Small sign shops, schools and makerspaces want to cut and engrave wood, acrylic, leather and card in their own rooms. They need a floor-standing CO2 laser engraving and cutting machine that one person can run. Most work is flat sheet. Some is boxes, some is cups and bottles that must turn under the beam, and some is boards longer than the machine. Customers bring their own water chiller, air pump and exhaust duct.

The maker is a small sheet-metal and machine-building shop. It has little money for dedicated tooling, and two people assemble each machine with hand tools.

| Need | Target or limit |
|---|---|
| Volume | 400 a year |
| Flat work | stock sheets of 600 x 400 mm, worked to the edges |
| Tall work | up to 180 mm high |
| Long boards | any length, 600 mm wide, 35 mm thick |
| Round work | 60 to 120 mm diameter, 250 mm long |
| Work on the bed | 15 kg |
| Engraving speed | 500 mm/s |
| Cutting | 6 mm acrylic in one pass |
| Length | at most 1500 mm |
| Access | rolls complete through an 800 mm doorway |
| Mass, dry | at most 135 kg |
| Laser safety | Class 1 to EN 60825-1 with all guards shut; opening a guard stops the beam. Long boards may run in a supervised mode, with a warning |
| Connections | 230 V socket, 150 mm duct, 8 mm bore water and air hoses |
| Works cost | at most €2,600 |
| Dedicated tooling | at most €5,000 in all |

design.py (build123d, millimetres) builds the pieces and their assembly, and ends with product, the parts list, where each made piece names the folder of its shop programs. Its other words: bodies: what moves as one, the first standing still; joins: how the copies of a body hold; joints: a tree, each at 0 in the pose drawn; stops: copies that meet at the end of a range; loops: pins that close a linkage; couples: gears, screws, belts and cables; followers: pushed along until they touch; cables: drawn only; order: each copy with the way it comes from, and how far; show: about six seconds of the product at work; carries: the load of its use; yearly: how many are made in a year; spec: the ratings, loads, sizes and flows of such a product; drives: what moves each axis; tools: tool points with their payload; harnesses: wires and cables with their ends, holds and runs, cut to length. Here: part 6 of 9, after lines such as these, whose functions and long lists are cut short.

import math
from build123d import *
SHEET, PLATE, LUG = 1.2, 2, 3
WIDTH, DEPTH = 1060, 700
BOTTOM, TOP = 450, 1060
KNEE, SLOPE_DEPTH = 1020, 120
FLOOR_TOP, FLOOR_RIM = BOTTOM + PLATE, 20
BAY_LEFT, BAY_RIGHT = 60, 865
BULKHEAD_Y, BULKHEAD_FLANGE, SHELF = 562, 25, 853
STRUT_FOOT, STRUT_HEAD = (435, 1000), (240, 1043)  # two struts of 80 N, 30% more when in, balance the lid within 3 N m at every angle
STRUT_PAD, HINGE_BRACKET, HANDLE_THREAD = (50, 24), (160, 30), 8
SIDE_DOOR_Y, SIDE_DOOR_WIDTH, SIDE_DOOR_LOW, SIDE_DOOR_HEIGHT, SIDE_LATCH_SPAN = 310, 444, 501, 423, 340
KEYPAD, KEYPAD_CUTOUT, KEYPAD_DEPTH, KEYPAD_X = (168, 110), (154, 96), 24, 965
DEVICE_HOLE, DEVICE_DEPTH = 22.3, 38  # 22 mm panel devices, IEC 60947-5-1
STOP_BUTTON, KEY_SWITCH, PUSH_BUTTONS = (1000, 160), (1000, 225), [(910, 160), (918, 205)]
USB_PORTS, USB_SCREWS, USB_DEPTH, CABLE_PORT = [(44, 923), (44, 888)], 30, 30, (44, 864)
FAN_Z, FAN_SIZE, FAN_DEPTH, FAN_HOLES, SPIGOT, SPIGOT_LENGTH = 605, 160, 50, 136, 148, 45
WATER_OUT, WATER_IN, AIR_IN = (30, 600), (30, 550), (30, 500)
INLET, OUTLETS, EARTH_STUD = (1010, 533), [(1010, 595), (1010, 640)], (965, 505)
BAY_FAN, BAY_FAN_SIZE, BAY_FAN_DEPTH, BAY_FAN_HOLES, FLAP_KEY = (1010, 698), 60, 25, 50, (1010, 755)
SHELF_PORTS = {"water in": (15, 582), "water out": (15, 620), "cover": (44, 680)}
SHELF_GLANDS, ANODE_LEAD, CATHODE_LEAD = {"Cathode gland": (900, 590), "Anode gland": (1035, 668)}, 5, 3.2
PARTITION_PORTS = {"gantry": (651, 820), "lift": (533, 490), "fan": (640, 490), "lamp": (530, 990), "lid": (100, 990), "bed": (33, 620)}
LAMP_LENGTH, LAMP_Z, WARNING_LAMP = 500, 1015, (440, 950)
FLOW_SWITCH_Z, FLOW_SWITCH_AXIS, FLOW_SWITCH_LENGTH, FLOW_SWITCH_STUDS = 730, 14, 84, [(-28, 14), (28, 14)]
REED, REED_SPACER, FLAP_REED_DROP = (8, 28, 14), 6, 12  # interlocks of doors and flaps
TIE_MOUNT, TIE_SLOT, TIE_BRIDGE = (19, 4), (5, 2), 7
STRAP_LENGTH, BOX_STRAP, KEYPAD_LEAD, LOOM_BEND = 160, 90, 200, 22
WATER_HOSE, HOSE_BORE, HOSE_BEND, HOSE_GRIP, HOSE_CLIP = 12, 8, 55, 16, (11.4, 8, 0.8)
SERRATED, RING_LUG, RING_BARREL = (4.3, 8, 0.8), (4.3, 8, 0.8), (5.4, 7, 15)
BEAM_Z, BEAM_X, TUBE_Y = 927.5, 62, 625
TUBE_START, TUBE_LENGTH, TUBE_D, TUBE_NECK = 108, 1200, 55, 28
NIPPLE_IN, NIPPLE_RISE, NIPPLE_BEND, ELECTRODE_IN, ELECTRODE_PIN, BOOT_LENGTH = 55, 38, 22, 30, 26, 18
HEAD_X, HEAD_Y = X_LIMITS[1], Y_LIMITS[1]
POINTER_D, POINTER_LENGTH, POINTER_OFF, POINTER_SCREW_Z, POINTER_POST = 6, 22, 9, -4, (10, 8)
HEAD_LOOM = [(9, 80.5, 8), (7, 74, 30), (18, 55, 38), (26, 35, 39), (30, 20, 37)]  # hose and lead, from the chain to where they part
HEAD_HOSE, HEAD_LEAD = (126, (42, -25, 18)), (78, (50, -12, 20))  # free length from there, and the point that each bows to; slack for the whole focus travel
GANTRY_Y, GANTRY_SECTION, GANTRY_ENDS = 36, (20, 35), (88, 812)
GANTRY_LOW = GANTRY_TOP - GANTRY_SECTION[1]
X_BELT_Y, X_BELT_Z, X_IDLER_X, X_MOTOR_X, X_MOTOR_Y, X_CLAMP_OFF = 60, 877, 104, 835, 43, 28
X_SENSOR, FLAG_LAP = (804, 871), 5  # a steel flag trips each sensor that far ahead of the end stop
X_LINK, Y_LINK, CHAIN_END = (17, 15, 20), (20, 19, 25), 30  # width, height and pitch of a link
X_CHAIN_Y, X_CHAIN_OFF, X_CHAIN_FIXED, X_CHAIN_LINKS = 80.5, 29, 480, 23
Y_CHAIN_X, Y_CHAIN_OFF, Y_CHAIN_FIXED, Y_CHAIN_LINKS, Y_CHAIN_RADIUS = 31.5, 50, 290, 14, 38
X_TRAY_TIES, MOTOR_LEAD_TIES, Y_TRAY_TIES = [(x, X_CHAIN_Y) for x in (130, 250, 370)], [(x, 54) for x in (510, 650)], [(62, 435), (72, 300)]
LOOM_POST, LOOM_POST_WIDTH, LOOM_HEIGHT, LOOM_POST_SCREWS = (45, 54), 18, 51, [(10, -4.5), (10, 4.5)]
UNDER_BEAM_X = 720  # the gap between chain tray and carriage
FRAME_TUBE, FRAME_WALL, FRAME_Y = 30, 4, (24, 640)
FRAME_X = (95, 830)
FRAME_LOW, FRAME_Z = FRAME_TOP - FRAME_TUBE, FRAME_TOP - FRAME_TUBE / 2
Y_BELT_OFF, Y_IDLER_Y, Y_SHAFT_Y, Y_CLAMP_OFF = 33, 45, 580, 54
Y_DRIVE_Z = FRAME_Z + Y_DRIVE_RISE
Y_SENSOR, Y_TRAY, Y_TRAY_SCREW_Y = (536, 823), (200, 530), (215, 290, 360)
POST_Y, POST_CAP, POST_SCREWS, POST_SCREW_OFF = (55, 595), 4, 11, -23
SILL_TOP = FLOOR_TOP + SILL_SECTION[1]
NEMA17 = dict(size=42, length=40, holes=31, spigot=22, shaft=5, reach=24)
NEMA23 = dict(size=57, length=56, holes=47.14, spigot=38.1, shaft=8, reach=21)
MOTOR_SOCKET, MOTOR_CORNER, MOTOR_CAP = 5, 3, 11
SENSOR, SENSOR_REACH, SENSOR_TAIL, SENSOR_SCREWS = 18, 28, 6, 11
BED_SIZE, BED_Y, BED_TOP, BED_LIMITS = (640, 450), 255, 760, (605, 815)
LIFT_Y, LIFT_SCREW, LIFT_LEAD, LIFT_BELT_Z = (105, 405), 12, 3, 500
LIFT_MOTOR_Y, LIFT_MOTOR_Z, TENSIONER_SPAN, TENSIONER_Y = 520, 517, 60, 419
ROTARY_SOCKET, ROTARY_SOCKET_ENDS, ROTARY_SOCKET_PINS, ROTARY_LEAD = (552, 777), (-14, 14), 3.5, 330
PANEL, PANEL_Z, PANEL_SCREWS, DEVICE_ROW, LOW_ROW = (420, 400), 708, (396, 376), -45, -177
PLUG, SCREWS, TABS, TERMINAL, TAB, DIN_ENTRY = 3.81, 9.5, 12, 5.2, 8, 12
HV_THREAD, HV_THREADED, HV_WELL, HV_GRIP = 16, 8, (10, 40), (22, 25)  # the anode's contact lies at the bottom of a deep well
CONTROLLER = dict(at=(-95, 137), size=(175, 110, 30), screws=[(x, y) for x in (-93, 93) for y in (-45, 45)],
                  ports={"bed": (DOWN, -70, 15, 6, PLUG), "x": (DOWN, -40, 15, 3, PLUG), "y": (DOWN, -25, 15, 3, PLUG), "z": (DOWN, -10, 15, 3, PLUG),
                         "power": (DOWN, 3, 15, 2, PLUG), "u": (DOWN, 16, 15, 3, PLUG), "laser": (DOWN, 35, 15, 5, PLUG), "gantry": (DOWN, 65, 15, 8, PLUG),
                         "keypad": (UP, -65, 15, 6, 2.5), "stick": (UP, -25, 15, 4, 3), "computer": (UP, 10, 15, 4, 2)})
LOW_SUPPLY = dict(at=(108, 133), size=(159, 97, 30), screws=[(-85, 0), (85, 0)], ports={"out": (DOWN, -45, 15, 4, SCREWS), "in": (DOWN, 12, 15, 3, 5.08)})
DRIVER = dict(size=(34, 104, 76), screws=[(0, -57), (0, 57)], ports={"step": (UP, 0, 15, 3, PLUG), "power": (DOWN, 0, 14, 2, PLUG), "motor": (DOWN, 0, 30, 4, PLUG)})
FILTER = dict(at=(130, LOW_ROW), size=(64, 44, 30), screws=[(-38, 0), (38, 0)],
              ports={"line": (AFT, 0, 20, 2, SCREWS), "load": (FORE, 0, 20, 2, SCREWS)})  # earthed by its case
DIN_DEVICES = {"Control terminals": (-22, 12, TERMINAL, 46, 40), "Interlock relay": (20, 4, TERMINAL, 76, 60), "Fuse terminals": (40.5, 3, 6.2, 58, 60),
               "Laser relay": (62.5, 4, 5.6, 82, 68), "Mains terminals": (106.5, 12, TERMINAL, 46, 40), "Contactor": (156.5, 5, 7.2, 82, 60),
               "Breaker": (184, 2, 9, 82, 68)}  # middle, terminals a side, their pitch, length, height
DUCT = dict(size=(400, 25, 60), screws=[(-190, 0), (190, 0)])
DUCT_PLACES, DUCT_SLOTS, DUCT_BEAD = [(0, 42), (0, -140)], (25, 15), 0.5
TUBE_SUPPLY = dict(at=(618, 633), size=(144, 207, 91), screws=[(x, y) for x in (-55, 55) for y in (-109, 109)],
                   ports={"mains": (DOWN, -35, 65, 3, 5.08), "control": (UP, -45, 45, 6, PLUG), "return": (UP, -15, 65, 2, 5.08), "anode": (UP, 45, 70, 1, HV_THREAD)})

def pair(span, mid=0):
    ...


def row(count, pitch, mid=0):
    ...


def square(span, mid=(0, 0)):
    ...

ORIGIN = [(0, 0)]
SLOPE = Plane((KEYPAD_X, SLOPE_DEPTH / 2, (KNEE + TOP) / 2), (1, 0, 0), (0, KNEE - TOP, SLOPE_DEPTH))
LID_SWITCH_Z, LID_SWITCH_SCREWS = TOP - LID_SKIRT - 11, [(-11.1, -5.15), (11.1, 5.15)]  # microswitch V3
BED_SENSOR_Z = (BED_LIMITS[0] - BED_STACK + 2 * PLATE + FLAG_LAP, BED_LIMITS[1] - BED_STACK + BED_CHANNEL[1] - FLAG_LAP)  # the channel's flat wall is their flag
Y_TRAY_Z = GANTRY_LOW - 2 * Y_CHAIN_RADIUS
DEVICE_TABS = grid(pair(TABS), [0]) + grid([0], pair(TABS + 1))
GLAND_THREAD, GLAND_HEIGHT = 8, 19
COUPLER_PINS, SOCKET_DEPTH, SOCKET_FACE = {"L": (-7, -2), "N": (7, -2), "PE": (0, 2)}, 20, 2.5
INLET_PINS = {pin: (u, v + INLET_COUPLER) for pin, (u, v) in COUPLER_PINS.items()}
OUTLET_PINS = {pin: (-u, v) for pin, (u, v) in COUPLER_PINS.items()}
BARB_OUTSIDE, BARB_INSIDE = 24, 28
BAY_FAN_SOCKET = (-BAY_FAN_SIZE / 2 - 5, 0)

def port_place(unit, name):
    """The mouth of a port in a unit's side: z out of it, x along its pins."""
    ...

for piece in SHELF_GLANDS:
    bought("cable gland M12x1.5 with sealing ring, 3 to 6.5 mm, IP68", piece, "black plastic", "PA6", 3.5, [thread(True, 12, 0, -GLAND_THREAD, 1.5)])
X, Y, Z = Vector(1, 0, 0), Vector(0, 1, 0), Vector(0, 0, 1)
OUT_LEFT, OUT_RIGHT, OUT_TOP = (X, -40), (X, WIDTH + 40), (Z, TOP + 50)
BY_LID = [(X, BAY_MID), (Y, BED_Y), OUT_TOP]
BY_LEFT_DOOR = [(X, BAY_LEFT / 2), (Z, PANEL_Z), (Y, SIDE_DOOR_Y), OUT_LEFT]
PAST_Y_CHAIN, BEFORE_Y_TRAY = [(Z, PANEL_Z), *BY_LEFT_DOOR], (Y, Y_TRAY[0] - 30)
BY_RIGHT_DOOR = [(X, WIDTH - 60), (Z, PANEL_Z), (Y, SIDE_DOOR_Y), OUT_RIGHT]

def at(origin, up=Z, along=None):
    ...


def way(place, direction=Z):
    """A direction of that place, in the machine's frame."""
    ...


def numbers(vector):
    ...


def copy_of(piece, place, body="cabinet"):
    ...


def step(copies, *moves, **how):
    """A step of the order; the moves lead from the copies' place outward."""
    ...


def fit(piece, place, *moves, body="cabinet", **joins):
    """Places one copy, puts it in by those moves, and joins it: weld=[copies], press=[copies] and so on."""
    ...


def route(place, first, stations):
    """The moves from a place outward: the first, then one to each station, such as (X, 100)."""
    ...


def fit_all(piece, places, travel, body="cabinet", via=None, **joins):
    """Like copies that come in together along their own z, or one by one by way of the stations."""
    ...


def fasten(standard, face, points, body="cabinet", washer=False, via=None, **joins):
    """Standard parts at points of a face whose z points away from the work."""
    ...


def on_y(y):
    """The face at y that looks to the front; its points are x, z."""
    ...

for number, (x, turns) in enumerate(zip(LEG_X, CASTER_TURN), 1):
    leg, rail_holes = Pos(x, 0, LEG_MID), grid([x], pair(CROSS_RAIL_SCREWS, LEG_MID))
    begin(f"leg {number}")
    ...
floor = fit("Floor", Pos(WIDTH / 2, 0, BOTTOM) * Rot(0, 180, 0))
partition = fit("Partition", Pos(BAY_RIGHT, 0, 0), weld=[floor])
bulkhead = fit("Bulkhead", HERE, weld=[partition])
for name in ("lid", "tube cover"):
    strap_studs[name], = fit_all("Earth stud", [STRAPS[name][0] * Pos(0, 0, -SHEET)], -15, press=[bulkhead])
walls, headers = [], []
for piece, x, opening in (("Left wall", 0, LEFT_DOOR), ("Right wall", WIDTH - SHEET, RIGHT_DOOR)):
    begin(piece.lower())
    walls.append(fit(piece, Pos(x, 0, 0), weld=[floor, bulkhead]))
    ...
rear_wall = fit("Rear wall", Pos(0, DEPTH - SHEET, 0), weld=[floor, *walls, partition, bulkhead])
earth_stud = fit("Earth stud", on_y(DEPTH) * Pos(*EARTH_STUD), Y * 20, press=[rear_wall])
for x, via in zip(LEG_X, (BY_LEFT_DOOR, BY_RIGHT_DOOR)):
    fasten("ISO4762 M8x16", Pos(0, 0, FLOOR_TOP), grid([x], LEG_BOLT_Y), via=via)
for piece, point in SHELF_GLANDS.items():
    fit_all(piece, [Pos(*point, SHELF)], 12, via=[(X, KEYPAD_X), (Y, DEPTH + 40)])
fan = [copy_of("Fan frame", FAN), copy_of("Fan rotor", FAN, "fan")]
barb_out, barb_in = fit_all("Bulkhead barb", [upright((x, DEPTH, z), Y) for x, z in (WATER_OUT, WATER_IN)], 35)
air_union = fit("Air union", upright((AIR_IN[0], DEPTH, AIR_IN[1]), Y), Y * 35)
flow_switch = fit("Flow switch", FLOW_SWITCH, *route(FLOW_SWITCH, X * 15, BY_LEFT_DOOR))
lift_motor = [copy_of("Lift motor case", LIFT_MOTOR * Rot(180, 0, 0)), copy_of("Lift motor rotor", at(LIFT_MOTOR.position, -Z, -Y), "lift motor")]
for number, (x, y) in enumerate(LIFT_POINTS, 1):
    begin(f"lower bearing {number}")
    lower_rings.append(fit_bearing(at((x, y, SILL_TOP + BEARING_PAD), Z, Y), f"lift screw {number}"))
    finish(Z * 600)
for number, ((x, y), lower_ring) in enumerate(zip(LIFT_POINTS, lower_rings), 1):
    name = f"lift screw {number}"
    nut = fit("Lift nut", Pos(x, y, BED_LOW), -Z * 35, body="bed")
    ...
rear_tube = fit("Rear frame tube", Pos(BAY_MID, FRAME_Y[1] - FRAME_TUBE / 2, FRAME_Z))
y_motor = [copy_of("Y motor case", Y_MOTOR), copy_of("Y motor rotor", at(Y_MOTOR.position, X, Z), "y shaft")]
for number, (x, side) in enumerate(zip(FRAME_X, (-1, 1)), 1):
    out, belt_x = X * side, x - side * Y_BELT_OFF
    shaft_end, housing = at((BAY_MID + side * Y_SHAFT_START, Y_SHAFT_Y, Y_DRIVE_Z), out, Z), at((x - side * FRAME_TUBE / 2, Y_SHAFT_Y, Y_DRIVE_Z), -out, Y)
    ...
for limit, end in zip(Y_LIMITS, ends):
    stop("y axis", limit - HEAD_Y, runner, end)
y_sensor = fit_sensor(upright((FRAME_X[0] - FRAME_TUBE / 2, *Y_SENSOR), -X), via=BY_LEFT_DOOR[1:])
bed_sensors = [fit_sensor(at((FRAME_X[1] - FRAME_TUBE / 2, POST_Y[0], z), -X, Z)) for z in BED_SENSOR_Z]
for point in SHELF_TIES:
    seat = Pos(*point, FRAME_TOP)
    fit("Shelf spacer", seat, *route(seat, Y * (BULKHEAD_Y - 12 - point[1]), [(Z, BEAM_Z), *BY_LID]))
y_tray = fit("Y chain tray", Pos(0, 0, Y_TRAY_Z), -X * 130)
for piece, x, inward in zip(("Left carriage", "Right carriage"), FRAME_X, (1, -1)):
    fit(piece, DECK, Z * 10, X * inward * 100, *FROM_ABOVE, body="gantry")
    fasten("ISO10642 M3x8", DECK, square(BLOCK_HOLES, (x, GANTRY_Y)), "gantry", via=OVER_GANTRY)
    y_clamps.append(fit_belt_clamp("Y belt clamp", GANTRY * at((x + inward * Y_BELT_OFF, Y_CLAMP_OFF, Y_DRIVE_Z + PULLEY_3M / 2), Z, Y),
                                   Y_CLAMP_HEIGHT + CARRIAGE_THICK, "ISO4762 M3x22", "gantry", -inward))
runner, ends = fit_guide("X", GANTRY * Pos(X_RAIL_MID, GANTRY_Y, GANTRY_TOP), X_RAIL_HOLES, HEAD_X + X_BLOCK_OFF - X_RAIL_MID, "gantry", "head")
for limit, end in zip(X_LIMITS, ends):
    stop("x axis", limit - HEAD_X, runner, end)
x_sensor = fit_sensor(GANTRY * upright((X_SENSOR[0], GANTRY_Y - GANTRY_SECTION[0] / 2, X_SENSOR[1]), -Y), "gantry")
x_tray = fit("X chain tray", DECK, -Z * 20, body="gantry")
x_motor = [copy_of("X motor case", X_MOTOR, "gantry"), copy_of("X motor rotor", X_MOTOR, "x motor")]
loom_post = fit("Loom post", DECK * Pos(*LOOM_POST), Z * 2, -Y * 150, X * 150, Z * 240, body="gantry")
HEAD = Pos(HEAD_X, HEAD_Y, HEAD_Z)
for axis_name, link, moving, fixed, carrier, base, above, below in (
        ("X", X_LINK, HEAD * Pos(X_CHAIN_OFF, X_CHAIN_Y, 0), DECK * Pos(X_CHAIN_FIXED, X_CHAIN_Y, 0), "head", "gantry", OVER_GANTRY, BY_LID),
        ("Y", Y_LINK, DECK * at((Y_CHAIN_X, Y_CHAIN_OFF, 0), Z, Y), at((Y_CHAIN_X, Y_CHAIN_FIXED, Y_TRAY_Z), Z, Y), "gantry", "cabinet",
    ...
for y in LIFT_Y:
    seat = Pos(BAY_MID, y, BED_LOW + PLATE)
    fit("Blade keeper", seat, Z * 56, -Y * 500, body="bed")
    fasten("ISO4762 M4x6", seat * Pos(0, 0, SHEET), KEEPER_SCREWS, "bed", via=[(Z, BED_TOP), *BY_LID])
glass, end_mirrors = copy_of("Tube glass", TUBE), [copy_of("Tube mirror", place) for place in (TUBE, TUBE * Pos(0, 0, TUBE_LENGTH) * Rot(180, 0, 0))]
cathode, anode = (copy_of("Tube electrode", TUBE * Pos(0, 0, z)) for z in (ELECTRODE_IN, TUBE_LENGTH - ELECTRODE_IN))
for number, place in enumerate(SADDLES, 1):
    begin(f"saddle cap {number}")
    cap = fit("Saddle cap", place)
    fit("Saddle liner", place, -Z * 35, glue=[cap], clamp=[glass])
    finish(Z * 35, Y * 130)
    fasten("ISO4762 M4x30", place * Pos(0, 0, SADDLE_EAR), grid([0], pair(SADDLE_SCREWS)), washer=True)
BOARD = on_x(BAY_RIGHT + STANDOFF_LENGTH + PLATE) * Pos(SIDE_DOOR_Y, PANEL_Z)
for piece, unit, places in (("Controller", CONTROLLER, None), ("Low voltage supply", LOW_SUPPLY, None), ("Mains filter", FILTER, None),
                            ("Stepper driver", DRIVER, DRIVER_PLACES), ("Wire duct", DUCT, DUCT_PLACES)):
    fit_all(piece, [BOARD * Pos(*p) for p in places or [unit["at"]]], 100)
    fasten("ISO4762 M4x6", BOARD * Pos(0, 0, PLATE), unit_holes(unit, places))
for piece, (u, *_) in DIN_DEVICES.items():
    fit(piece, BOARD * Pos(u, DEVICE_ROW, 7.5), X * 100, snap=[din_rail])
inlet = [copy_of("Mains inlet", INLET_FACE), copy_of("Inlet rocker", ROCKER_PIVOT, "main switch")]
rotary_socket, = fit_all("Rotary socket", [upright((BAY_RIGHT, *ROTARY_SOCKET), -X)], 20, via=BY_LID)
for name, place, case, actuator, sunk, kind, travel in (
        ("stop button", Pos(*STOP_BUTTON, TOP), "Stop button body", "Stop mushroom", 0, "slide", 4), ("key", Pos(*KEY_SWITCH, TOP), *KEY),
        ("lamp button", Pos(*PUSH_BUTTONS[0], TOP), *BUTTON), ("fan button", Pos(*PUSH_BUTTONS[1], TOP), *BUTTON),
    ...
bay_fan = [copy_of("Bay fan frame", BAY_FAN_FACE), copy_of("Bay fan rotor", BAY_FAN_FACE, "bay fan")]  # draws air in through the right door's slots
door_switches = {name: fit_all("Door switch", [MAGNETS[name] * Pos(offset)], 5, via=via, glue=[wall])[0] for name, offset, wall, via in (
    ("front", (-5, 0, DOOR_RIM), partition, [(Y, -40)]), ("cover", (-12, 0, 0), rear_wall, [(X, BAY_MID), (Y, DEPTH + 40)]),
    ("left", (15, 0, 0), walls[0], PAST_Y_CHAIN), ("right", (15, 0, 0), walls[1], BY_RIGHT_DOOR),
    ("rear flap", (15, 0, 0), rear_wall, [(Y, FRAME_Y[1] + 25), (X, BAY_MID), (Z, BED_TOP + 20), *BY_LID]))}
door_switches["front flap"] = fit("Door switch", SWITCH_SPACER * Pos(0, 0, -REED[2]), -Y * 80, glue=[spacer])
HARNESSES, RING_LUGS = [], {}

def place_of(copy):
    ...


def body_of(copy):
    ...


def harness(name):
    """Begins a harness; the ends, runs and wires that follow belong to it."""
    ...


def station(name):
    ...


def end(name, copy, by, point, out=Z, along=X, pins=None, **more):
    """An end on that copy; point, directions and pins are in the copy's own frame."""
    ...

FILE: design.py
def port(name, copy, unit, which, by=None):
    *_, pins, pitch = unit["ports"][which]
    mouth, single = port_place(unit, which), "ferrule" if pitch == SCREWS else None
    more = {"pitch": pitch} if single else {} if by else {"fitted_in_place": True}  # the screw plugs go on after threading
    return end(name, copy, by or single or f"pluggable {pitch} {pins}", mouth.position, way(mouth), way(mouth, X), **more)


def terminals(name, piece, side, *poles):
    """Ferrules in those terminals of a device on the rail, above (1) or below (-1)."""
    _, count, pitch, length, _ = DIN_DEVICES[piece]
    pins = {pole: Vector(row(count, pitch)[pole - 1], side * length / 2, DIN_ENTRY) for pole in poles}
    return end(name, f"{piece}-1", "ferrule", sum(pins.values(), Vector()) / len(poles), Y * side, pins=pins)


def socket_tabs(name, copy, places=OUTLET_PINS):
    pins = {pin: Vector(*p, -SOCKET_DEPTH) for pin, p in places.items()}
    return end(name, copy, "spade 4.8", sum(pins.values(), Vector()) / len(pins), -Z, pins=pins)


def device_tabs(name, copy, poles=1):
    return end(name, copy, "spade 4.8", (0, 0, -DEVICE_DEPTH), -Z, pins={pin: (*p, -DEVICE_DEPTH) for pin, p in enumerate(DEVICE_TABS[:2 * poles], 1)})


def motor_plug(name, copy, frame, by):
    return end(name, copy, by, (frame["size"] / 2 + MOTOR_SOCKET, 0, 6 - frame["length"]), X, Y)


def sensor_lead(name, copy):
    return end(name, copy, "lead", (0, -SENSOR_TAIL, SENSOR / 2), -Y)


def reed_screws(name, side):
    return end(name, door_switches[name], "screw", (0, side * REED[1] / 2, REED[2] / 2), Y * side, Z, pitch=6)


def stud_ring(name, stud, seat, out):
    """The next ring lug on an earth stud that stands on the seat; the wire leaves toward out."""
    lugs = RING_LUGS.setdefault(stud, [])
    lugs.append(copy_of("Ring lug", at(seat.position + way(seat) * (SERRATED[2] + len(lugs) * RING_LUG[2]), way(seat), out), body_of(stud)))
    end(name, lugs[-1], "ring M4", (RING_BARREL[2], 0, RING_BARREL[0] / 2), X, Z, drawn=lugs[-1])
    station(name)["on"] = stud
    return name


def close_earth_joint(stud, seat, via=()):
    """A serrated washer bites through the coat; the lugs and a nut follow."""
    fit_all("Serrated washer", [seat], 12, body_of(stud), via)
    for lug in RING_LUGS[stud]:
        step([lug], *route(place_of(lug), way(seat) * 12, via))
    fasten("ISO4032 M4", seat * Pos(0, 0, SERRATED[2] + len(RING_LUGS[stud]) * RING_LUG[2]), ORIGIN, body_of(stud), via=via)


def electrode_boot(name, electrode, *moves):
    """The lead is threaded through its gland and screwed to the electrode's pin, and the boot over the joint is filled with silicone."""
    boot = fit("Electrode boot", place_of(electrode) * at((0, TUBE_NECK / 2, 0), Y), *moves, glue=[electrode])
    end(name, boot, "screw", (0, 0, BOOT_LENGTH), drawn=boot, fitted_in_place=True)
    station(name)["on"], HARNESSES[-1]["after"] = electrode, boot
    return name


def wire(net, start, finish_at, kind, amps=0):
    HARNESSES[-1]["wires"].append([net, start, finish_at, kind, amps])


def cable(kind, d, start, finish_at, **more):
    HARNESSES[-1]["cables"].append({"kind": kind, "d": d, "from": start, "to": finish_at, **more})


def cut_length(points, radius):
    """The length of a line through the points whose corners are bent on that radius."""
    legs = [b - a for a, b in zip(points, points[1:])]
    length = sum(leg.length for leg in legs)
    for a, b in zip(legs, legs[1:]):
        half = math.radians(a.get_angle(b)) / 2
        if half > 0.01:
            length -= 2 * min(radius * math.tan(half), a.length, b.length) * (1 - half / math.tan(half))
    return math.ceil(length - 0.1)

class Run:
    """A bundle of the present harness, led from station to station; each move gives only the coordinates that change.
    Wires are dressed along the points; what springs back (hose, chain cable) is cut to lie in bends of the radius "bend".
    A wall is (copy, the way it faces, its level, the way to it), and the bundle's diameter sets the run off from it."""

    def __init__(self, start, bundle=0, bend=None, **cover):
        self.last, self.points, self.bundle, self.bend, self.cover = start, [Vector(station(start)["at"])], bundle, bend, cover

    def branch(self, bundle=0, **cover):
        return Run(self.last, bundle, self.bend, **cover)

    def next_point(self, wall, where):
        point = Vector(*(where.get(axis, value) for axis, value in zip("xyz", self.points[-1])))
        if wall:
            _, out, level, _ = wall
            point += out * (level * sum(out) + TIE_MOUNT[1] + self.bundle / 2 - point.dot(out))
        return point

    def heading(self, point):
        return max((X, Y, Z, -X, -Y, -Z), key=(point - self.points[-1]).dot)

    def through(self, *points):
        self.points += [point for point in points if (point - self.points[-1]).length > 1]
        return self

    def to(self, wall=None, **where):
        return self.through(self.next_point(wall, where))

    def reach(self, name, length=0, **how):
        point = Vector(station(name)["at"])
        if not length and self.bend and "in" not in how:
            plugs = sum(PLUG_REACH.get(station(n).get("by", "lead").split()[0], 0) for n in (self.last, name))
            length = cut_length([*self.points, point], self.bend) - plugs
        HARNESSES[-1]["runs"].append({"via": [self.last, length, *map(numbers, self.points[1:]), name], **({} if length else {"dressed": True}), **(how or self.cover)})
        self.last, self.points = name, [point]
        return self

    def into(self, name):
        """Turns into an end from its front."""
        mouth, out = Vector(station(name)["at"]), Vector(station(name)["out"])
        return self.through(mouth + out * (self.points[-1] - mouth).dot(out)).reach(name)

    def gland(self, piece):
        """Goes up through a gland in the shelf, which grips it."""
        grip = Vector(*SHELF_GLANDS[piece], SHELF + GLAND_HEIGHT - 4)
        HARNESSES[-1]["holds"]["gland"] = {"by": f"{piece}-1", "at": numbers(grip), "along": numbers(Z)}
        return self.through(grip - Z * 60).reach("gland").through(grip + Z * 25)

    def hold(self, point, along=None, tie=None, length=0, **how):
        holds = HARNESSES[-1]["holds"]
        name = f"{'tie' if tie else 'fork'} {len(holds) + 1}"
        holds[name] = {**({"tie": tie} if tie else {}), "at": numbers(point), "along": numbers(self.heading(point) if along is None else along)}
        return self.reach(name, length, **how)

    def fork(self, wall=None, **where):
        return self.hold(self.next_point(wall, where))

    def tee(self, name, axis):
        """Goes along the axis until it is level with that end, and branches into it."""
        self.fork(**{axis: station(name)["at"]["xyz".index(axis)]}).branch().into(name)
        return self

    def tie(self, wall, **where):
        """Sticks a tie mount on the wall there."""
        copy, out, _, via = wall
        point = self.next_point(wall, where)
        seat = at(point - out * (TIE_MOUNT[1] + self.bundle / 2), out, self.heading(point))
        HARNESSES[-1]["after"], = fit_all("Tie mount", [seat], 5, body_of(copy), via, glue=[copy])
        return self.hold(point, tie=HARNESSES[-1]["after"])

    def ties(self, wall, **where):
        (axis, values), = where.items()
        for value in values:
            self.tie(wall, **{axis: value})
        return self

    def bridges(self, tray, points):
        for point in points:
            self.hold((place_of(tray) * Pos(*point, self.bundle / 2)).position, tie=tray)
        return self

    def chain(self, axis, link, links):
        """Goes through a drag chain, tied to the tongues of its fixed and its moving end."""
        for number, how in ((1, {}), (2, {"length": links * link[2], "chain": True})):
            pins = place_of(f"{axis} chain end-{number}") * Pos(0, 0, link[1] / 2)
            self.hold(pins.position, way(pins, X), f"{axis} chain end-{number}", **how)
        return self

    def enter(self, lane):
        return self.through(*duct_slot(lane, self.last)[::-1])

    def leave(self, lane, name):
        return self.through(*duct_slot(lane, name)).reach(name)

    def along(self, lane, *ends):
        """Goes along a duct, and branches to each of the ends."""
        start, inside = self.points[-1].Y, False
        for name in sorted(ends, key=lambda n: abs(station(n)["at"][1] - start)):
            point = duct_slot(lane, name)[0]
            slots_on = round((point - self.points[-1]).length / DUCT_SLOTS[1])
            if slots_on:
                self.hold(point, Y, **({"in": f"Wire duct-{lane[0]}"} if inside and slots_on > 1 else {}))
            self.branch().leave(lane, name)
            inside = True
        return self


def duct_slot(lane, name):
    """Where the branch to an end leaves its lane, and its slot. A lane is (the duct's number, place across it, height over the plate)."""
    number, across, height = lane
    mouth, middle = Vector(station(name)["at"]), PANEL_Z + DUCT_PLACES[number - 1][1]
    y = min(row(*DUCT_SLOTS, SIDE_DOOR_Y), key=lambda y: abs(y - mouth.Y))
    return Vector(BOARD.position.X + height, y, middle + across), Vector(mouth.X, y, middle + math.copysign(DUCT["size"][1] / 2, mouth.Z - middle))


PLUG_REACH, DUCT_ENDS = {"pluggable": 10, "ferrule": 5, "JST": 2, "screw": 2}, pair(DUCT["size"][0], SIDE_DOOR_Y)
ROTARY_SLOT = SIDE_DOOR_Y - DUCT_SLOTS[1]  # where the rotary driver's wires leave the lower duct
OVER_BED = [(Z, BED_TOP + 20), *BY_LID]
ON_FLOOR, ON_WORK_FLOOR = (floor, Z, FLOOR_TOP, [(Z, SILL_TOP), *BY_RIGHT_DOOR]), (floor, Z, FLOOR_TOP, OVER_BED)
ON_PARTITION, ON_LEFT_WALL = (partition, X, BAY_RIGHT + SHEET, BY_RIGHT_DOOR), (walls[0], X, SHEET, PAST_Y_CHAIN)
ON_REAR_WALL = (rear_wall, -Y, DEPTH - SHEET, [(Y, TUBE_Y), *BY_RIGHT_DOOR])
ON_POST = ("Sensor post-1", -Y, POST_Y[0] - FRAME_TUBE / 2, [(Z, FAN_Z), (Y, -40)])
BEHIND_FRAME, UNDER_SHELF = (rear_tube, Y, FRAME_Y[1], OVER_BED), (bulkhead, -Z, SHELF - SHEET, BY_LID[1:])
ON_BULKHEAD, IN_TUBE_BAY = (bulkhead, -Y, BULKHEAD_Y, [(Y, 530), (Z, LAMP_Z), *BY_LID]), (bulkhead, Y, BULKHEAD_Y + SHEET, [(Y, 576), (Z, LAMP_Z), (Y, DEPTH + 40)])
ON_REAR_POST = ("Post-2", -X, FRAME_X[0] - FRAME_TUBE / 2, [(X, BAY_LEFT), *BY_LEFT_DOOR[1:]])
ON_BAY_END = (walls[0], X, SHEET, [(Z, LAMP_Z), (X, TUBE_START), OUT_TOP])
ON_SILL, ON_LEFT_FLOOR = ("Floor sill-2", Z, SILL_TOP, OVER_BED), (floor, Z, FLOOR_TOP, [(Z, SILL_TOP), *BY_LEFT_DOOR])
ON_FRONT_FLOOR = (floor, Z, FLOOR_TOP, [(Z, FAN_Z), (Y, -40)])
ON_RIGHT_WALL = (walls[1], -X, WIDTH - SHEET, BY_RIGHT_DOOR)
BEHIND_BEAM = ("Gantry beam-1", Y, HEAD_Y + GANTRY_Y + GANTRY_SECTION[0] / 2, [(X, UNDER_BEAM_X), (Z, FRAME_Z), *BY_LID])
ON_BEAM = ("Gantry beam-1", -Y, HEAD_Y + GANTRY_Y - GANTRY_SECTION[0] / 2, BY_LID)
LIVE, NEUTRAL, EARTH, SWITCHED = (f"1 mm2 {colour}" for colour in ("brown", "blue", "green-yellow", "black"))
MAINS, STRAP_WIRE = {"L": LIVE, "N": NEUTRAL, "PE": EARTH}, "2.5 mm2 flex green-yellow"
DOOR_AMPS = 0.06  # the coils of both relays

# ---- Mains, from the inlet to the breaker, and from the contactor to the loads at the rear. Its terminals: 1-3 live, 4-7 neutral, 8-11 earth, 12 fan.
# Nothing live is bare behind the right door: terminals and plugs are finger-safe, and every tab takes a fully insulated receptacle
harness("Mains")
EARTH_SEAT = on_y(DEPTH - SHEET) * Pos(*EARTH_STUD)
FAN_PORT_Y, PORT_LOW = PARTITION_PORTS["fan"]
trunk = Run(port("filtered", "Mains filter-1", FILTER, "load"), 11).to(y=385)
trunk.along((2, 0, 32), terminals("relay", "Laser relay", -1, 3, 4), terminals("live", "Mains terminals", -1, 1, 2, 3),
            terminals("neutral", "Mains terminals", -1, 4, 5, 6, 7), terminals("earth", "Mains terminals", -1, 8, 9, 10, 11),
            terminals("fan feed", "Mains terminals", -1, 12), terminals("contactor", "Contactor", -1, 2, 3, 4), terminals("breaker", "Breaker", -1, 1, 2))
trunk.to(y=DUCT_ENDS[1]).to(x=934, y=535).tee(port("filter", "Mains filter-1", FILTER, "line"), "z").to(ON_FLOOR).tie(ON_FLOOR, y=565)
trunk.tee(port("tube supply", "Tube supply-1", TUBE_SUPPLY, "mains"), "y").tie(ON_FLOOR, y=610).fork(y=FAN_PORT_Y)
lead = trunk.branch(6, cover="sleeve").to(x=905).to(x=885, z=PORT_LOW).to(x=795).to(ON_WORK_FLOOR, x=765).ties(ON_WORK_FLOOR, x=(740, 550))
lead.into(end("fan", fan[0], "lead", (0, -SPIGOT / 2 - 1, FAN_DEPTH - 6), -Y, pitch=3))
trunk = trunk.branch(8).fork(x=EARTH_STUD[0])
trunk.branch().to(y=DEPTH - 15).to(y=DEPTH - 8, z=SILL_TOP + 5).reach(stud_ring("stud", earth_stud, EARTH_SEAT, -Z))
trunk.tie(ON_FLOOR, x=985).to(x=INLET[0]).fork(z=EARTH_STUD[1]).branch().into(stud_ring("inlet stud", earth_stud, EARTH_SEAT, X))
trunk.tee(socket_tabs("inlet", inlet[0], INLET_PINS), "z").tee(socket_tabs("water pump", "Pump outlet-1"), "z").into(socket_tabs("air pump", "Pump outlet-2"))
close_earth_joint(earth_stud, EARTH_SEAT, ON_REAR_WALL[-1])
wire("PE", "inlet.PE", "inlet stud.1", EARTH)
wire("PE", "stud.1", "earth.8", EARTH)
for pole, net in enumerate("LN", 1):
    wire(f"{net} in", f"inlet.{net}", f"filter.{pole}", MAINS[net], 4)
    wire(f"{net} filtered", f"filtered.{pole}", f"breaker.{pole}", MAINS[net], 4)
wire("L", "contactor.2", "live.1", LIVE, 4)
wire("N", "contactor.3", "neutral.4", NEUTRAL, 4)
wire("L", "live.2", "contactor.4", LIVE, 0.05)
wire("L laser", "relay.3", "tube supply.1", LIVE, 2)
wire("N laser", "relay.4", "tube supply.2", NEUTRAL, 2)
wire("PE", "earth.9", "tube supply.3", EARTH)
for net, terminal, amps in (("L", "live.3", 1), ("N", "neutral.6", 1), ("PE", "earth.10", 0)):
    wire(net, terminal, f"water pump.{net}", MAINS[net], amps)
    wire(net, f"water pump.{net}", f"air pump.{net}", MAINS[net], amps / 2)
wire("FAN", "fan feed.12", "fan.1", SWITCHED, 0.2)
wire("N", "neutral.7", "fan.2", NEUTRAL, 0.2)
wire("PE", "earth.11", "fan.3", EARTH)

# ---- Mains, from the breaker through stop button and key to the contactor, and on to the laser relay, the 24 V supply and the fan's button.
# Contactor: 1 and 5 coil, 2 and 3 main poles, 4 holding contact. Key: 1-2 shut at on and start, 3-4 at start only.
# Laser relay: 3 and 4 make contacts; 1-2 the break contact above, the coil below
harness("Switching")
lane = (1, 0, 32)
trunk = Run(terminals("breaker", "Breaker", 1, 1, 2), 7).enter(lane)
trunk.along(lane, terminals("live", "Mains terminals", 1, 1, 2, 3), terminals("neutral", "Mains terminals", 1, 5, 6), terminals("earth", "Mains terminals", 1, 8),
            terminals("fan feed", "Mains terminals", 1, 12), terminals("contactor", "Contactor", 1, 1, 2, 3, 4, 5), terminals("relay", "Laser relay", 1, 1, 2, 3, 4),
            port("supply", "Low voltage supply-1", LOW_SUPPLY, "in"))
trunk.to(y=325).to(z=890).to(ON_PARTITION, z=925).tie(ON_PARTITION, z=945).to(z=975).tie(ON_PARTITION, y=255).to(y=KEY_SWITCH[1])
trunk.tee(device_tabs("fan button", "Push button body-2"), "x").tee(device_tabs("key", "Key switch body-1", poles=2), "x").into(device_tabs("stop", "Stop button body-1"))
for net, start, finish_at, kind, amps in (
        ("L fused", "breaker.1", "contactor.2", LIVE, 4), ("N fused", "breaker.2", "contactor.3", NEUTRAL, 4),  # twin ferrules at the breaker
        ("L fused", "breaker.1", "relay.1", LIVE, 0.05), ("READY", "relay.2", "key.3", SWITCHED, 0.05),
        ("HOLD", "key.4", "stop.1", SWITCHED, 0.05), ("HOLD", "contactor.4", "stop.1", SWITCHED, 0.05),
        ("STOP", "stop.2", "key.1", SWITCHED, 0.05), ("COIL", "key.2", "contactor.1", SWITCHED, 0.05), ("N fused", "contactor.5", "breaker.2", NEUTRAL, 0.05),
        ("L", "live.1", "relay.3", LIVE, 2), ("N", "neutral.5", "relay.4", NEUTRAL, 2),
        ("L", "live.3", "supply.1", LIVE, 0.8), ("N", "neutral.6", "supply.2", NEUTRAL, 0.8), ("PE", "earth.8", "supply.3", EARTH, 0),
        ("L", "live.2", "fan button.1", LIVE, 0.2), ("FAN", "fan button.2", "fan feed.12", SWITCHED, 0.2)):
    wire(net, start, finish_at, kind, amps)


def sensor_cable(name, plug, first, kind="3x0.14 cable"):
    cable(kind, 3, plug, name, cores=[[net, str(first + k), str(k + 1), colour, 0.02]
                                      for k, (net, colour) in enumerate((("+24V CONTROL", "brown"), ("0V", "blue"), (name.upper(), "black")))])


PHASES = (("A+", "black"), ("A-", "green"), ("B+", "red"), ("B-", "blue"))


def motor_cable(axis, kind, d, pins, amps, source="driver"):
    cable(kind, d, f"{axis} {source}", f"{axis} motor", cores=[[f"{axis.upper()} {phase}", str(k + 1), pins[k], colour, amps] for k, (phase, colour) in enumerate(PHASES)])


# ---- 24 V and signals. The control terminals: 1-3 plus, 4-7 minus, 8 the doors' loop, 9 and 10 the flow switch, 11 and 12 the flaps' loop
harness("Control")
(BED_PORT_Y, BED_PORT_Z), (LID_PORT_Y, LID_PORT_Z), (LAMP_PORT_Y, LAMP_PORT_Z) = (PARTITION_PORTS[name] for name in ("bed", "lid", "lamp"))
lane = (1, -3, 17)
corner = Run(port("tube supply", "Tube supply-1", TUBE_SUPPLY, "control"), 7).to(z=785).fork(y=555)
lead = corner.branch(4).to(ON_RIGHT_WALL).tie(ON_RIGHT_WALL, z=740).to(z=BAY_FAN[1]).to(y=600).fork(x=FLAP_KEY[0])
lead.branch().into(end("bay fan", bay_fan[0], "JST VH 2", (*BAY_FAN_SOCKET, BAY_FAN_DEPTH), Z, Y))
lead.into(device_tabs("flap key", "Flap key body-1", poles=2))
corner.to(y=545).through(duct_slot(lane, "tube supply")[0] + Y * 35)
corner.along(lane, *[port(name, "Controller-1", CONTROLLER, name) for name in ("bed", "x", "y", "z", "power", "u", "laser")],
             *[port(f"{axis} driver", f"Stepper driver-{n}", DRIVER, "step") for n, axis in enumerate("xyz", 1)],
             terminals("plus", "Control terminals", 1, 1), terminals("minus", "Control terminals", 1, 4, 5, 6), terminals("loop", "Control terminals", 1, 8, 9, 10),
             terminals("flaps", "Control terminals", 1, 11, 12), terminals("relay", "Interlock relay", 1, 1, 2, 3, 4), terminals("fuses", "Fuse terminals", 1, 1, 2, 3),
             port("supply", "Low voltage supply-1", LOW_SUPPLY, "out"))
corner.to(y=DUCT_ENDS[0] - 15).fork(ON_PARTITION, y=70)
trunk = corner.branch(4).ties(ON_PARTITION, z=(790, 960)).to(z=LID_PORT_Z).fork(x=BAY_RIGHT + 12, y=LID_PORT_Y)
trunk.branch().to(x=BAY_RIGHT - 10).to(y=LID_PORT_Y + 12, z=LID_SWITCH_Z - 44).into(end("lid", "Lid switch-1", "spade 4.8", (4, -8, 5), -Y, pitch=8))
trunk.tee(device_tabs("lamp button", "Push button body-1"), "y").ties(ON_PARTITION, y=(215, 355))
trunk.to(y=STRUT_FOOT[0] - 35, z=STRUT_FOOT[1] - STRUT_PAD[1]).fork(y=WARNING_LAMP[0])
trunk.branch().to(x=BAY_RIGHT + 80).into(device_tabs("warning", "Warning lamp-1"))
trunk.tie(ON_PARTITION, y=485).to(x=BAY_RIGHT + 12, y=LAMP_PORT_Y, z=LAMP_PORT_Z)
trunk.to(x=BAY_RIGHT - 20).to(ON_BULKHEAD, x=BAY_RIGHT - 50, z=LAMP_Z).tie(ON_BULKHEAD, x=780).reach(end("lamp", "Lamp-1", "spring", (LAMP_LENGTH / 2, 0, 9), X, Y, pitch=4))
lead = corner.branch(5).to(y=85, z=720).ties(ON_PARTITION, z=(640, 560)).tee(port("u driver", "Stepper driver-4", DRIVER, "step"), "z")
lead = lead.branch(4).to(ON_FLOOR).ties(ON_FLOOR, x=(900, 1000))
lead.to(x=WIDTH - 35).to(z=540).to(ON_RIGHT_WALL, y=72, z=575).ties(ON_RIGHT_WALL, z=(610, 790)).to(y=82, z=840).into(reed_screws("right", -1))
trunk = corner.branch(6).tie(ON_PARTITION, z=680).to(z=655).to(x=BAY_RIGHT + 22, y=BED_PORT_Y, z=BED_PORT_Z).fork(x=BAY_RIGHT - 12)
trunk.branch().to(z=BED_PORT_Z + 20).into(reed_screws("front", -1))
trunk.fork(ON_POST, x=FRAME_X[1])
trunk.branch(3).tie(ON_POST, z=595).to(z=BED_SENSOR_Z[0]).into(sensor_lead("bed low", bed_sensors[0]))
lead = trunk.branch(4.5).tie(ON_POST, z=715).fork(z=738)
lead.branch().to(x=BAY_RIGHT - 8).into(reed_screws("front flap", 1))
lead.to(x=FRAME_X[1] - (FRAME_TUBE + SENSOR) / 2, z=750).to(z=BED_SENSOR_Z[1]).into(sensor_lead("bed high", bed_sensors[1]))
sensor_cable("bed low", "bed", 1)
sensor_cable("bed high", "bed", 4)
for axis in "xyzu":
    for pin, (net, colour) in enumerate((("+5V", "red"), (f"{axis.upper()} STEP", "yellow"), (f"{axis.upper()} DIR", "green")), 1):
        wire(net, f"{axis}.{pin}", f"{axis} driver.{pin}", f"0.25 mm2 {colour}", 0.02)
for net, start, finish_at, kind, amps in (
        ("+24V", "supply.1", "plus.1", "1 mm2 red", 6), ("0V", "supply.3", "minus.4", "1 mm2 black", 6),
        ("+24V CONTROL", "fuses.1", "power.1", "0.75 mm2 red", 0.5), ("0V", "supply.4", "power.2", "0.75 mm2 black", 0.5),
        ("+24V LAMPS", "fuses.2", "lamp button.1", "0.5 mm2 red", 0.3), ("LAMP", "lamp button.2", "lamp.1", "0.5 mm2 red", 0.3), ("0V", "lamp.2", "minus.5", "0.5 mm2 black", 0.3),
        ("+24V LAMPS", "fuses.2", "bay fan.1", "0.5 mm2 red", 0.1), ("0V", "bay fan.2", "minus.5", "0.5 mm2 black", 0.1),  # twin ferrules where two wires share a terminal
        ("+24V DOORS", "fuses.3", "front flap.1", "0.5 mm2 red", DOOR_AMPS), ("FRONT FLAP", "front flap.2", "flaps.11", "0.5 mm2 white", DOOR_AMPS),
        ("+24V DOORS", "fuses.3", "flap key.1", "0.5 mm2 red", DOOR_AMPS), ("FLAPS", "flap key.2", "flaps.12", "0.5 mm2 white", DOOR_AMPS),
        ("+24V LAMPS", "lamp button.1", "warning.1", "0.5 mm2 red", 0.02), ("BRIDGED", "warning.2", "flap key.3", "0.5 mm2 white", 0.02),
        ("0V", "flap key.4", "minus.6", "0.5 mm2 black", 0.02),
        ("FLAPS", "flaps.12", "lid.1", "0.5 mm2 white", DOOR_AMPS), ("LID", "lid.2", "right.1", "0.5 mm2 white", DOOR_AMPS),
        ("RIGHT DOOR", "right.2", "front.1", "0.5 mm2 white", DOOR_AMPS), ("FRONT DOOR", "front.2", "loop.8", "0.5 mm2 white", DOOR_AMPS)):
    wire(net, start, finish_at, kind, amps)
for net, start, finish_at, colour in (
        ("GND", "laser.1", "tube supply.4", "black"), ("FIRE", "laser.2", "tube supply.2", "yellow"), ("PWM", "laser.3", "tube supply.5", "green"),
        ("PROTECT", "tube supply.3", "relay.1", "white"), ("SHUT", "relay.2", "loop.9", "white"), ("GND", "loop.10", "tube supply.4", "black"),
        ("RUN", "laser.4", "relay.3", "white"), ("GND", "relay.4", "laser.5", "black")):
    wire(net, start, finish_at, f"0.25 mm2 {colour}", 0.02)

harness("Driver supply")
lane = (2, 2, 14)
first, *others = (port(axis, f"Stepper driver-{n}", DRIVER, "power") for n, axis in enumerate("xyz", 1))
trunk = Run(first).enter(lane).along(lane, *others, terminals("plus", "Control terminals", -1, 1, 2, 3), terminals("minus", "Control terminals", -1, 4, 5, 6, 7))
trunk.fork(y=ROTARY_SLOT).branch().into(port("u", "Stepper driver-4", DRIVER, "power"))
trunk.along(lane, terminals("coil", "Interlock relay", -1, 1), terminals("fuses", "Fuse terminals", -1, 2)).leave(lane, terminals("laser coil", "Laser relay", -1, 2))
for n, axis in zip((1, 2, 3, 2), "xyzu"):  # Y and the rotary never run together, and share twin ferrules
    wire("+24V", f"plus.{n}", f"{axis}.1", "0.75 mm2 red", 2)
    wire("0V", f"minus.{n + 3}", f"{axis}.2", "0.75 mm2 black", 2)
wire("0V", "minus.7", "coil.1", "0.75 mm2 black", DOOR_AMPS)
wire("0V", "coil.1", "laser coil.2", "0.75 mm2 black", 0.04)
wire("+24V", "plus.1", "fuses.2", "0.75 mm2 red", 1)

# ---- Motors, home sensors, pointer and air: behind the frame to the left side, through the Y chain, along the beam, through the X chain to the head
harness("Axes")
(GANTRY_PORT_Y, GANTRY_PORT_Z), RISER_Y = PARTITION_PORTS["gantry"], PARTITION_PORTS["lift"][0]
lane = (2, -5, 22)
first, *others = (port(f"{axis} driver", f"Stepper driver-{n}", DRIVER, "motor") for n, axis in enumerate("xyz", 1))
trunk = Run(first, 10.5, LOOM_BEND).enter(lane).along(lane, *others)
trunk.hold(trunk.next_point(None, {"y": ROTARY_SLOT}), **{"in": "Wire duct-2"})
Run(trunk.last).into(port("u driver", "Stepper driver-4", DRIVER, "motor"))
trunk.along(lane, terminals("loop", "Control terminals", -1, 8, 9, 10), terminals("flaps", "Control terminals", -1, 11, 12),
            terminals("coil", "Interlock relay", -1, 4), terminals("laser coil", "Laser relay", -1, 1))
trunk.hold(trunk.next_point(None, {"y": RISER_Y}), **{"in": "Wire duct-2"})
lead = Run(trunk.last, 5).to(z=PORT_LOW).to(x=BAY_RIGHT - 10).tie(ON_SILL, x=FRAME_X[1]).to(x=800).to(ON_WORK_FLOOR, x=750).ties(ON_WORK_FLOOR, x=(700, 565))
lead.to(x=532, y=LIFT_MOTOR_Y, z=LIFT_BELT_Z - 20).into(motor_plug("z motor", lift_motor[0], NEMA23, "JST XH 4"))
trunk.to(ON_PARTITION, z=610).ties(ON_PARTITION, z=(635, 720)).fork(z=PANEL_Z + DUCT_PLACES[0][1] - 5)
Run(port("controller", "Controller-1", CONTROLLER, "gantry")).enter((1, -5, 8)).to(y=DUCT_ENDS[1] + 10).reach(trunk.last, **{"in": "Wire duct-1"})
cups = {pin: (*p, ROTARY_SOCKET_ENDS[0]) for pin, p in zip((1, 2, 4, 3), square(ROTARY_SOCKET_PINS))}
Run(trunk.last).to(x=BAY_RIGHT + 35, z=ROTARY_SOCKET[1]).into(end("u socket", rotary_socket, "solder", (0, 0, ROTARY_SOCKET_ENDS[0]), -Z, pins=cups))
trunk = trunk.branch(11, cover="ties").to(z=GANTRY_PORT_Z).tie(ON_PARTITION, y=RISER_Y + 35).to(y=RISER_Y + 50).to(x=BAY_RIGHT + 26, y=GANTRY_PORT_Y - 30)
trunk.to(y=GANTRY_PORT_Y).to(x=BAY_RIGHT - 15).ties(BEHIND_FRAME, x=row(3, -145, 660)).fork(x=450)
lead = trunk.branch(4.6).to(UNDER_SHELF, x=385, y=FRAME_Y[1] + 15).tie(UNDER_SHELF, y=Y_SHAFT_Y - 4).to(y=Y_SHAFT_Y - 53, z=Y_DRIVE_Z)
lead.into(motor_plug("y motor", y_motor[0], NEMA17, "JST PH 6"))
trunk = trunk.branch(9, cover="ties").ties(BEHIND_FRAME, x=row(3, -125, 255)).fork(x=FRAME_X[0])
lead = Run(trunk.last, 4).fork(x=SHELF_PORTS["cover"][0], y=SHELF_PORTS["cover"][1])
lead.branch().to(z=SHELF + 20).reach(reed_screws("cover", -1))
lead.branch().into(reed_screws("rear flap", 1))
lead.to(ON_LEFT_WALL).tie(ON_LEFT_WALL, z=780).fork(z=FLOW_SWITCH_Z).branch().reach(end("flow", flow_switch, "lead", (0, -11, FLOW_SWITCH_AXIS), -Y, pitch=3))
lead.to(z=660).ties(ON_LEFT_WALL, y=(655, 565)).to(y=545).tie(ON_LEFT_WALL, z=800).to(y=538, z=845).into(reed_screws("left", -1))
trunk.to(x=Y_TRAY_TIES[0][0]).to(y=580, z=Y_TRAY_Z + 5.5).fork(y=550)
lead = Run(end("air", air_union, "fitting", (0, 0, -BARB_INSIDE), -Z), 6, bend=30).to(y=630).to(ON_REAR_POST, y=POST_Y[1], z=530).ties(ON_REAR_POST, z=(580, 720))
lead.to(z=Y_TRAY_Z + 6).reach(trunk.last)
trunk = trunk.branch(11, cover="ties").fork(y=Y_SENSOR[0] - 45)
trunk.branch().into(sensor_lead("y home", y_sensor))
trunk.bridges(y_tray, Y_TRAY_TIES)
trunk.to(y=Y_TRAY[0] + 22).to(x=Y_CHAIN_X, z=Y_TRAY_Z + Y_LINK[1] / 2).chain("Y", Y_LINK, Y_CHAIN_LINKS)
on_post = (place_of(loom_post) * Pos(-trunk.bundle / 2, 0, LOOM_HEIGHT)).position
trunk.to(y=HEAD_Y + 24).to(z=on_post.Z).hold(on_post, Y, loom_post).to(y=HEAD_Y + X_CHAIN_Y)
trunk.to(x=X_IDLER_X, z=GANTRY_LOW + 6).bridges(x_tray, X_TRAY_TIES).fork(x=X_CHAIN_FIXED - 80)
lead = trunk.branch(7.6).to(x=X_CHAIN_FIXED - 35, y=HEAD_Y + X_BELT_Y, z=GANTRY_LOW + 4).bridges(x_tray, MOTOR_LEAD_TIES).fork(x=UNDER_BEAM_X - 30)
home = lead.branch(3).to(x=UNDER_BEAM_X - 12, z=GANTRY_LOW - 5).to(y=HEAD_Y + 18).to(ON_BEAM, x=UNDER_BEAM_X + 5, z=GANTRY_LOW + 10)
home.tie(ON_BEAM, x=745).to(x=X_SENSOR[0] - 25, y=HEAD_Y + 12, z=GANTRY_LOW - 8).into(sensor_lead("x home", x_sensor))
lead.branch(4.6).tie(BEHIND_BEAM, x=775, z=GANTRY_LOW + 10).to(x=810, y=HEAD_Y + 50).to(z=BEAM_Z).into(motor_plug("x motor", x_motor[0], NEMA17, "JST PH 6"))
*bends, parting = ((HEAD * Pos(p)).position for p in HEAD_LOOM)
trunk.chain("X", X_LINK, X_CHAIN_LINKS).through(*bends).hold(parting, (parting - bends[-1]).normalized(), cover="clear spiral")
trunk.branch().through(HEAD.position + HEAD_HOSE[1]).reach(end("nozzle", "Elbow collar-1", "fitting", (0, 0, 3)), HEAD_HOSE[0])
trunk.branch(cover="clear spiral").through(HEAD.position + HEAD_LEAD[1]).reach(end("pointer", "Pointer-1", "lead", (0, 0, POINTER_LENGTH), pitch=1.5), HEAD_LEAD[0])
for axis in "xy":
    motor_cable(axis, "4x0.22 chain cable", 4.6, "1346", 1.5)
motor_cable("z", "4x0.34 cable", 5, "1234", 2.8)
for pin, (phase, colour) in enumerate(PHASES, 1):
    wire(f"U {phase}", f"u driver.{pin}", f"u socket.{pin}", f"0.5 mm2 {colour}", 2)
sensor_cable("x home", "controller", 1, "3x0.14 chain cable")
sensor_cable("y home", "controller", 4)
cable("black PU hose 6x4", 6, "air", "nozzle")
wire("+5V", "controller.7", "pointer.1", "AWG24 flex red", 0.03)
wire("GND", "controller.8", "pointer.2", "AWG24 flex black", 0.03)

for net, start, finish_at in (("FRONT DOOR", "loop.8", "left.1"), ("LEFT DOOR", "left.2", "cover.1"), ("COVER", "cover.2", "coil.4"), ("COVER", "coil.4", "laser coil.1"),
                              ("SHUT", "loop.9", "flow.1"), ("GND", "flow.2", "loop.10"), ("FRONT FLAP", "flaps.11", "rear flap.1"), ("FLAPS", "rear flap.2", "flaps.12")):
    wire(net, start, finish_at, "0.5 mm2 white", DOOR_AMPS)

# ---- Keypad and USB sockets
KEYS = Location(SLOPE)
keypad = copy_of("Keypad case", KEYS)
harness("Keypad")
lead = Run(port("controller", "Controller-1", CONTROLLER, "keypad", "JST XH 6"), 5, bend=45).to(z=955).tie(ON_PARTITION, y=90)
lead.reach(end("keypad", keypad, "JST XH 6", (0, 0, -KEYPAD_DEPTH), -Z), KEYPAD_LEAD)
cable("6x0.14 screened cable", 5, "controller", "keypad", cores=[[net, str(pin), str(pin), colour, 0.2] for pin, (net, colour) in enumerate(
    (("+5V", "red"), ("GND", "black"), ("TX+", "white"), ("TX-", "brown"), ("RX+", "green"), ("RX-", "yellow")), 1)])
for number, (name, plug, z) in enumerate((("stick", "USB-A", 950), ("computer", "USB-B", 960)), 1):
    harness(f"USB {name}")
    lead = Run(end("socket", f"USB socket-{number}", "mould", (0, 0, -USB_DEPTH), -Z)).to(x=KEYPAD_X + 20).to(x=KEYPAD_X - 40, y=SLOPE_DEPTH, z=z)
    lead.into(port("controller", "Controller-1", CONTROLLER, name, plug))
    cable("USB cable", 4, "socket", "controller", amps=0.5)

# ---- The tube's leads and its water. Both leads unplug from the supply through the right door, and stay with the tube when the drawer is pulled
anode_plug, = fit_all("Anode plug", [place_of("Tube supply-1") * port_place(TUBE_SUPPLY, "anode")], HV_WELL[1] + 5, via=ON_REAR_WALL[-1])
harness("Anode lead")
lead = Run(end("supply", anode_plug, "mould", (0, 0, HV_GRIP[1]), drawn=anode_plug), ANODE_LEAD, bend=30).to(z=SHELF - 25)
station("supply")["on"] = "Tube supply-1"
lead.gland("Anode gland").to(x=WIDTH + 180, y=TUBE_Y + 8, z=BEAM_Z + 60).into(electrode_boot("pin", anode, Z * 20))
cable("red 40 kV silicone cable", ANODE_LEAD, "supply", "pin", amps=0.024)
harness("Cathode lead")
lead = Run(port("supply", "Tube supply-1", TUBE_SUPPLY, "return"), CATHODE_LEAD, bend=20).to(z=780).gland("Cathode gland")
lead.to(IN_TUBE_BAY, z=910).tie(IN_TUBE_BAY, z=BEAM_Z).to(z=BEAM_Z + 45).ties(IN_TUBE_BAY, x=row(6, -130, 490)).to(x=TUBE_START + ELECTRODE_IN)
lead.into(electrode_boot("pin", cathode, Z * 140))
cable("black 10 kV silicone cable", CATHODE_LEAD, "supply", "pin", amps=0.024)


def water_hose(name, *barbs):
    """Begins a hose that is clipped on two barbs, each (copy, its tip, the way it points, the way of the clip's ears, the clip's way in)."""
    harness(name)
    for which, (copy, tip, out, ears, via) in zip(("inlet", "outlet"), barbs):
        seat = place_of(copy) * at(Vector(tip) - out * HOSE_GRIP, out, ears)
        cuff, = fit_all("Hose end", [seat], HOSE_GRIP + 2, via=via, press=[copy])
        clip, = fit_all("Hose clip", [seat * Pos(0, 0, 2)], HOSE_GRIP, via=via, clamp=[cuff])
        end(which, cuff, "fitting", (0, 0, HOSE_GRIP), drawn=cuff)
        station(which)["on"], HARNESSES[-1]["after"] = copy, clip
    cable("white silicone hose 12x8", WATER_HOSE, "inlet", "outlet")
    return Run("inlet", WATER_HOSE, HOSE_BEND)


SWITCH_IN, SWITCH_OUT = ((flow_switch, (side * FLOW_SWITCH_LENGTH / 2, 0, FLOW_SWITCH_AXIS), X * side, Z, [(X, BAY_LEFT - 15), *BY_LEFT_DOOR[1:]])
                         for side in (1, -1))
WALL_IN, WALL_OUT = ((barb, (0, 0, -BARB_INSIDE), -Z, Y, BY_LEFT_DOOR[2:]) for barb in (barb_in, barb_out))
JACKET_IN = (glass, (0, -NIPPLE_RISE, TUBE_LENGTH - NIPPLE_IN - NIPPLE_BEND), -Z, -Y, [(Y, DEPTH + 80)])
JACKET_OUT = (glass, (0, NIPPLE_RISE, NIPPLE_IN), Y, -X, [OUT_TOP])
lead = water_hose("Water feed", WALL_IN, JACKET_IN)
lead.through(Vector(*SHELF_PORTS["water in"], WATER_IN[1])).ties(ON_LEFT_WALL, z=(615, 760)).through(*(Vector(*SHELF_PORTS["water in"], z) for z in pair(100, SHELF)))
lead.ties(IN_TUBE_BAY, x=row(7, 150, 545)).to(x=WIDTH - 30).to(x=WIDTH + 60, y=TUBE_Y, z=BEAM_Z - NIPPLE_RISE).reach("outlet")
lead = water_hose("Water return", JACKET_OUT, SWITCH_IN)
lead.to(z=TOP - 35).to(ON_BAY_END, y=SHELF_PORTS["water out"][1]).ties(ON_BAY_END, z=(965, 900)).reach("outlet")
water_hose("Water outlet", SWITCH_OUT, WALL_OUT).to(z=WATER_OUT[1]).reach("outlet")

# ---- Earth straps across the hinges
door_studs = {}
